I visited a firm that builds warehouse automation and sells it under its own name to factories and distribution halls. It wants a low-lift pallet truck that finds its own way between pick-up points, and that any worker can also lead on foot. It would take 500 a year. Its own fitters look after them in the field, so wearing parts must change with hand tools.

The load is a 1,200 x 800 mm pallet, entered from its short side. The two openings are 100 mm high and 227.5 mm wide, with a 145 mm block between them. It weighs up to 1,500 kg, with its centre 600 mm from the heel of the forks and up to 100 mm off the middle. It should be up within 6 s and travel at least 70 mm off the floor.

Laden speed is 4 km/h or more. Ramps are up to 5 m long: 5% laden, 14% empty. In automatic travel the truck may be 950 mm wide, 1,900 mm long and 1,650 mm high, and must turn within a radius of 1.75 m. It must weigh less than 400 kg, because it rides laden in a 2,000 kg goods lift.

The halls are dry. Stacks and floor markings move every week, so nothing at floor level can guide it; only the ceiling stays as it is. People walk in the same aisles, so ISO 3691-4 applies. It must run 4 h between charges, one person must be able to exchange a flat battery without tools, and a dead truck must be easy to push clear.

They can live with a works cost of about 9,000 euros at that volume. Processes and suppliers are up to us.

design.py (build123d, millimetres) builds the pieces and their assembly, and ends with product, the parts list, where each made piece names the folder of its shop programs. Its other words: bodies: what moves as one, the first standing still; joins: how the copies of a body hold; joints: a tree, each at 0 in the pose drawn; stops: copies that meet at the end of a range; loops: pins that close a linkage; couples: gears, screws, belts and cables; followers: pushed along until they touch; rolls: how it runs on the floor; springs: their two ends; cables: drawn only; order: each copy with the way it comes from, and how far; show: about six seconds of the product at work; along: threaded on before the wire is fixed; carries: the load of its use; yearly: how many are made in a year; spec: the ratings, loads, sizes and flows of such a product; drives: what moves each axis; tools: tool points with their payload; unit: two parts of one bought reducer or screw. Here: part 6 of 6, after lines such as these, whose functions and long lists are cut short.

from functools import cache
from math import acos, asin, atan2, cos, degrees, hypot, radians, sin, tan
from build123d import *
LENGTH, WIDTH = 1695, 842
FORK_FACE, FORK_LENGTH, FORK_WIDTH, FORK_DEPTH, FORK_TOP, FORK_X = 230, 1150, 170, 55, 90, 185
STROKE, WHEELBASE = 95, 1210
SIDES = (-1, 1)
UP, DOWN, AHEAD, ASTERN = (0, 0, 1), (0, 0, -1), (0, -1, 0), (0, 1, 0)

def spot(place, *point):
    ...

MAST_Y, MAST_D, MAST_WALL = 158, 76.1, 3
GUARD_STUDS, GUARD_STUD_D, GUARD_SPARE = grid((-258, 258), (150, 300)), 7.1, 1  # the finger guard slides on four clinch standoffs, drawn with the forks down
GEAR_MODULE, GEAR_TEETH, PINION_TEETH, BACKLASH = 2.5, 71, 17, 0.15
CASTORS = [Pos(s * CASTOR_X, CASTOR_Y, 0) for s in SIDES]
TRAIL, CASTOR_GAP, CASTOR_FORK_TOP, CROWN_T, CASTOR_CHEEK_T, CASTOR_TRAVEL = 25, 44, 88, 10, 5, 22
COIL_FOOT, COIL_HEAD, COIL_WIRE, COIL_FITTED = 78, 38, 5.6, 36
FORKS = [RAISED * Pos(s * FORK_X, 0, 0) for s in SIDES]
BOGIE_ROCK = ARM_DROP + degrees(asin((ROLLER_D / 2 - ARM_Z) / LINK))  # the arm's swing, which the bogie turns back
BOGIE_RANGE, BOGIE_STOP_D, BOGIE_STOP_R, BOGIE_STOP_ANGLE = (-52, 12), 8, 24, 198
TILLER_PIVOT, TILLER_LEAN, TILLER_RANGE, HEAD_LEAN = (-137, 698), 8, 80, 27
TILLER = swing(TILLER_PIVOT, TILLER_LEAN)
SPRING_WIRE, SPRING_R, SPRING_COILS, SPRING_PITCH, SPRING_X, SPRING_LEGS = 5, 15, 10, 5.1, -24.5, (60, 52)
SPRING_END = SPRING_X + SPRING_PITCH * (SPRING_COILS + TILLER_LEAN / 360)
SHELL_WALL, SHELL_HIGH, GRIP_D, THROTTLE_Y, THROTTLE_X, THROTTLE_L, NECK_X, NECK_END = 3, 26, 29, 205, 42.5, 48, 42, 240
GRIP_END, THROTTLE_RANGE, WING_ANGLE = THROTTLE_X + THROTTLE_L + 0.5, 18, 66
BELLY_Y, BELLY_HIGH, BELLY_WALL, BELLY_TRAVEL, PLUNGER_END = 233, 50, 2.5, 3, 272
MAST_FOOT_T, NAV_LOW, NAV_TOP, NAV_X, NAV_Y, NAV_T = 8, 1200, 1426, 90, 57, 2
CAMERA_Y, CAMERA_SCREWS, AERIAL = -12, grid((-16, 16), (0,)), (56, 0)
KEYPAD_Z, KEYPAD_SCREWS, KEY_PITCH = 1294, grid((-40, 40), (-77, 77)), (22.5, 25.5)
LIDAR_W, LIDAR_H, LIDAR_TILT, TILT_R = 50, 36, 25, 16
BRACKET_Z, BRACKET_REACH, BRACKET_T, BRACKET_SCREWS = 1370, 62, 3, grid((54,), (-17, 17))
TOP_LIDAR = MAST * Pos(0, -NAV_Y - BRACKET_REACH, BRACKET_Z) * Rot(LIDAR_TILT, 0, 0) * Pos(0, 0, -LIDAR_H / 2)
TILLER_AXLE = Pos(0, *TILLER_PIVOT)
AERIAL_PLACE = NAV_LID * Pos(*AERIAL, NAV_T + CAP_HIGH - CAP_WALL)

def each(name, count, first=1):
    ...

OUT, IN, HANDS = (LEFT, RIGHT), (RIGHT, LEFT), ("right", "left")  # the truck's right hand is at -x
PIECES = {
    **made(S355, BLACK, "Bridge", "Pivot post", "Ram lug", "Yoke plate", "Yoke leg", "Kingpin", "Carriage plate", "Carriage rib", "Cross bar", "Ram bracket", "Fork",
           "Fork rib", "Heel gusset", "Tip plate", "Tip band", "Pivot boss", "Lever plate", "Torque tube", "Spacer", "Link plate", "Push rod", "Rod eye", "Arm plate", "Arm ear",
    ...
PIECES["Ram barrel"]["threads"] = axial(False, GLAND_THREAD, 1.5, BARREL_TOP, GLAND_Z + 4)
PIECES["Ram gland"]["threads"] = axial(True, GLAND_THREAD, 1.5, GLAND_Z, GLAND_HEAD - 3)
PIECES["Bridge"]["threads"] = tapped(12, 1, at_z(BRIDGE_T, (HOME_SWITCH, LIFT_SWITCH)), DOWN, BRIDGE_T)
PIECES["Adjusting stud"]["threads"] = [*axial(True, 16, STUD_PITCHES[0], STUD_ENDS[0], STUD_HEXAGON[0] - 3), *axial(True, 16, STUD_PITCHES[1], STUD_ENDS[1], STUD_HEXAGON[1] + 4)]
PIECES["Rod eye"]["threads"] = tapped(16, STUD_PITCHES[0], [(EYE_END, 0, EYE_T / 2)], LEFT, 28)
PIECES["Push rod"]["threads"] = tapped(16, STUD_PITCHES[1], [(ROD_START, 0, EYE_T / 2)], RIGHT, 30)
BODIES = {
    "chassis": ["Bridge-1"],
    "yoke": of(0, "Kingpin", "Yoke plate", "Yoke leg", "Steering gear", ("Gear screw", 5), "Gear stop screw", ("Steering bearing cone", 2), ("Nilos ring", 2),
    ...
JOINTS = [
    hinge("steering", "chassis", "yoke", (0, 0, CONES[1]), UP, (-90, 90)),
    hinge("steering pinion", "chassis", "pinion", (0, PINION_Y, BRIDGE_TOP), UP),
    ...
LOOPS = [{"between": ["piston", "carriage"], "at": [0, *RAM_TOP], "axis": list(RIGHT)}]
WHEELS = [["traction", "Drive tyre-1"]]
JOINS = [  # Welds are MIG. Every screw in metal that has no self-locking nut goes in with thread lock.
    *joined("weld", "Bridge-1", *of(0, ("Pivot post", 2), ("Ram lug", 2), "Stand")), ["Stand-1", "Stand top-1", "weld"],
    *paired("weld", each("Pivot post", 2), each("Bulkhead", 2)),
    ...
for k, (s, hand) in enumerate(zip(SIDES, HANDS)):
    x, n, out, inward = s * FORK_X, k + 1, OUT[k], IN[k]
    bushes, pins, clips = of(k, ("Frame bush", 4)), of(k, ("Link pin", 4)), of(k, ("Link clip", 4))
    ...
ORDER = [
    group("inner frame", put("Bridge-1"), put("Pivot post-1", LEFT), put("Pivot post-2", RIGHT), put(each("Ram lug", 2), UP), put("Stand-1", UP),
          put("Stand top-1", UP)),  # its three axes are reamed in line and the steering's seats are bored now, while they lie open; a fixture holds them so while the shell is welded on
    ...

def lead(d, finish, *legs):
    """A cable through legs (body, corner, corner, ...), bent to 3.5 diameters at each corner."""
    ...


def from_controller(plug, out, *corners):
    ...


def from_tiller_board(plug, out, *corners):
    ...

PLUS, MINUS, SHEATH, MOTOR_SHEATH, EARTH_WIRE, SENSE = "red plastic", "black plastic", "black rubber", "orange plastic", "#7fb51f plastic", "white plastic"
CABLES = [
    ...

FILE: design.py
    *(lead(3, SHEATH, from_tiller_board(plug, 5, (s * 56, 126, -12))) for plug, s in (("lift", 1), ("mode", -1))),

    *(lead(3, SHEATH, from_tiller_board(plug, 30, (s * 72, 102, 2), (s * 60, 92, 2), (s * 60, 92, 16 - SHELL_HIGH))) for plug, s in (("lower", 1), ("horn", -1))),
    lead(7, SHEATH, from_controller("mast", 52, (30, -140, 497), (50, -108, 550), (142, -108, 550), (146, -60, 590), (146, 116, 630), (60, 116, 656), (0, 140, 660),
                                    (0, MAST_Y, 730), (0, MAST_Y, 1190), (0, MAST_Y - 10, 1260), (0, MAST_Y + 23, 1262))),
    lead(4, SHEATH, ("chassis", (0, MAST_Y + 23, 1345), (0, 130, 1345), (0, 112, BRACKET_Z), (0, 85, BRACKET_Z), spot(TOP_LIDAR, 0, LIDAR_W / 2, 10))),
    lead(4, SHEATH, ("chassis", (-12, MAST_Y + 23, 1362), (-12, MAST_Y + CAMERA_Y, 1362), (-12, MAST_Y + CAMERA_Y, NAV_TOP - 28))),
    lead(4, SHEATH, ("chassis", (40, MAST_Y + 23, KEYPAD_Z), (40, MAST_Y, KEYPAD_Z), (NAV_X - 16, MAST_Y, KEYPAD_Z))),
    lead(1.8, SHEATH, ("chassis", (AERIAL[0], MAST_Y + 36, 1378), (AERIAL[0], MAST_Y + 36, 1388), (AERIAL[0], MAST_Y + AERIAL[1], 1410), spot(AERIAL_PLACE, 0, 0, -3))),  # the aerial's coaxial lead
]

product = {
    "name": "Autonomous pallet truck robot, 1,500 kg",
    "yearly": 500,
    "pieces": PIECES,
    "bodies": BODIES,
    "joins": JOINS,
    "joints": JOINTS,
    "loops": LOOPS,
    "stops": [
        {"joint": "lift", "at": 0, "between": ["Ram piston-1", "Ram gland-1"]}, {"joint": "lift", "at": -STROKE, "between": ["Ram piston-1", "Ram barrel-1"]},
        *({"joint": "tiller", "at": a, "between": ["Tiller stop pin-1", "Turret lug-1"]} for a in (0, TILLER_RANGE)),
        *({"joint": "guard", "at": a, "between": ["Guard standoff-1", "Tower back-1"]} for a in (-STROKE - GUARD_SPARE, GUARD_SPARE)),
        *({"joint": "throttle", "at": s * THROTTLE_RANGE, "between": ["Throttle tie-1", shell]} for s, shell in zip(SIDES, ("Front shell-1", "Rear shell-1"))),
        *({"joint": "tiller swivel", "at": a, "between": ["Turret peg-1", "Stand top-1"]} for a in (-90, 90)),
        *({"joint": f"{hand} bogie", "at": a, "between": [f"Bogie stop pin-{n}", f"Bogie plate-{n}"]} for hand, n in zip(HANDS, (1, 3)) for a in BOGIE_RANGE),
        *({"joint": f"{hand} castor", "at": a, "between": [f"{piece}-{n}", f"Castor guide-{n}"]} for n, hand in enumerate(HANDS, 1)
          for a, piece in ((0, "Castor washer"), (CASTOR_TRAVEL, "Castor stem"))),
        {"joint": "belly button", "at": -BELLY_TRAVEL, "between": ["Belly button-1", "Front shell-1"]},
        {"joint": "battery", "at": 0, "between": ["Battery floor-1", "Well stool-1"]},
    ],
    "couples": [
        {"follows": "steering pinion", "drive": "steering", "ratio": -GEAR_TEETH / PINION_TEETH, "between": ["Steering pinion-1", "Steering gear-1"]},
        {"follows": "traction rotor", "drive": "traction", "ratio": 24, "between": ["Reducer sun-1", "Reducer carrier-1"], "unit": True},
    ],
    "followers": [{"joint": "guard", "between": ["Guard sheet-1", "Cross bar-2"], "toward": -1}, {"joint": "detent", "between": ["Detent nose-1", "Turret disc-1"], "toward": 1}],
    "springs": [{"copy": "Tiller spring-1", "from": ["turret", spot(TILLER_AXLE, SPRING_END, SPRING_R, -SPRING_LEGS[1])],
                 "to": ["tiller", spot(TILLER, SPRING_X, SPRING_R, SPRING_LEGS[0])]},
                *({"copy": f"Castor spring-{n}", "from": [f"{hand} swivel", spot(castor, 0, 0, CASTOR_FORK_TOP + COIL_FITTED)], "to": [f"{hand} castor", spot(castor, 0, 0, CASTOR_FORK_TOP)]}
                  for n, hand, castor in zip((1, 2), HANDS, CASTORS))],
    "rolls": {"along": list(AHEAD), "wheels": WHEELS, "driven_by": "traction"},
    "drives": [
        {"joint": "traction", "by": ["Traction stator-1", "Traction rotor-1"], "rated": 65, "peak": 195, "speed": 750, "brake": True},
        {"joint": "steering", "by": ["Steering motor-1", "Steering motor shaft-1"], "rated": 110, "peak": 170, "speed": 55},
        {"joint": "lift", "by": ["Ram barrel-1", "Ram piston-1"], "rated": 19000, "peak": 22000, "speed": 20, "brake": True},  # 120 and 140 bar; its brake is the check valve
    ],
    "tools": [{"on": f"Fork-{k + 1}", "at": spot(FORKS[k], 0, FORK_FACE + 600, FORK_TOP), "payload_kg": 750} for k in (0, 1)],
    "carries": [{"on": each("Fork", 2), "newtons": 14715}],
    "cables": CABLES,
    "order": ORDER,
    "show": [
        {"move": {"lift": -STROKE, "right bogie": -BOGIE_ROCK, "left bogie": -BOGIE_ROCK}, "seconds": 1},
        {"move": {"traction": -300}, "seconds": 1.2},
        {"move": {"lift": 0, "right bogie": 0, "left bogie": 0}, "seconds": 1.2},
        {"move": {"traction": 60}, "seconds": 1.4},
        {"move": {"tiller": 45}, "seconds": 0.6},
        {"move": {"steering": 50, "tiller swivel": 35}, "seconds": 0.8},
        {"move": {"steering": 0, "tiller swivel": 0, "tiller": 0}, "seconds": 0.8},
    ],
    "spec": {"size": [WIDTH, LENGTH, None], "grams": 335000, "volts": 24, "watts": 280, "run_hours": 4, "loads": [{"in": "Ram barrel-1", "bar": 140}]},  # mean draw and run time are estimates
}
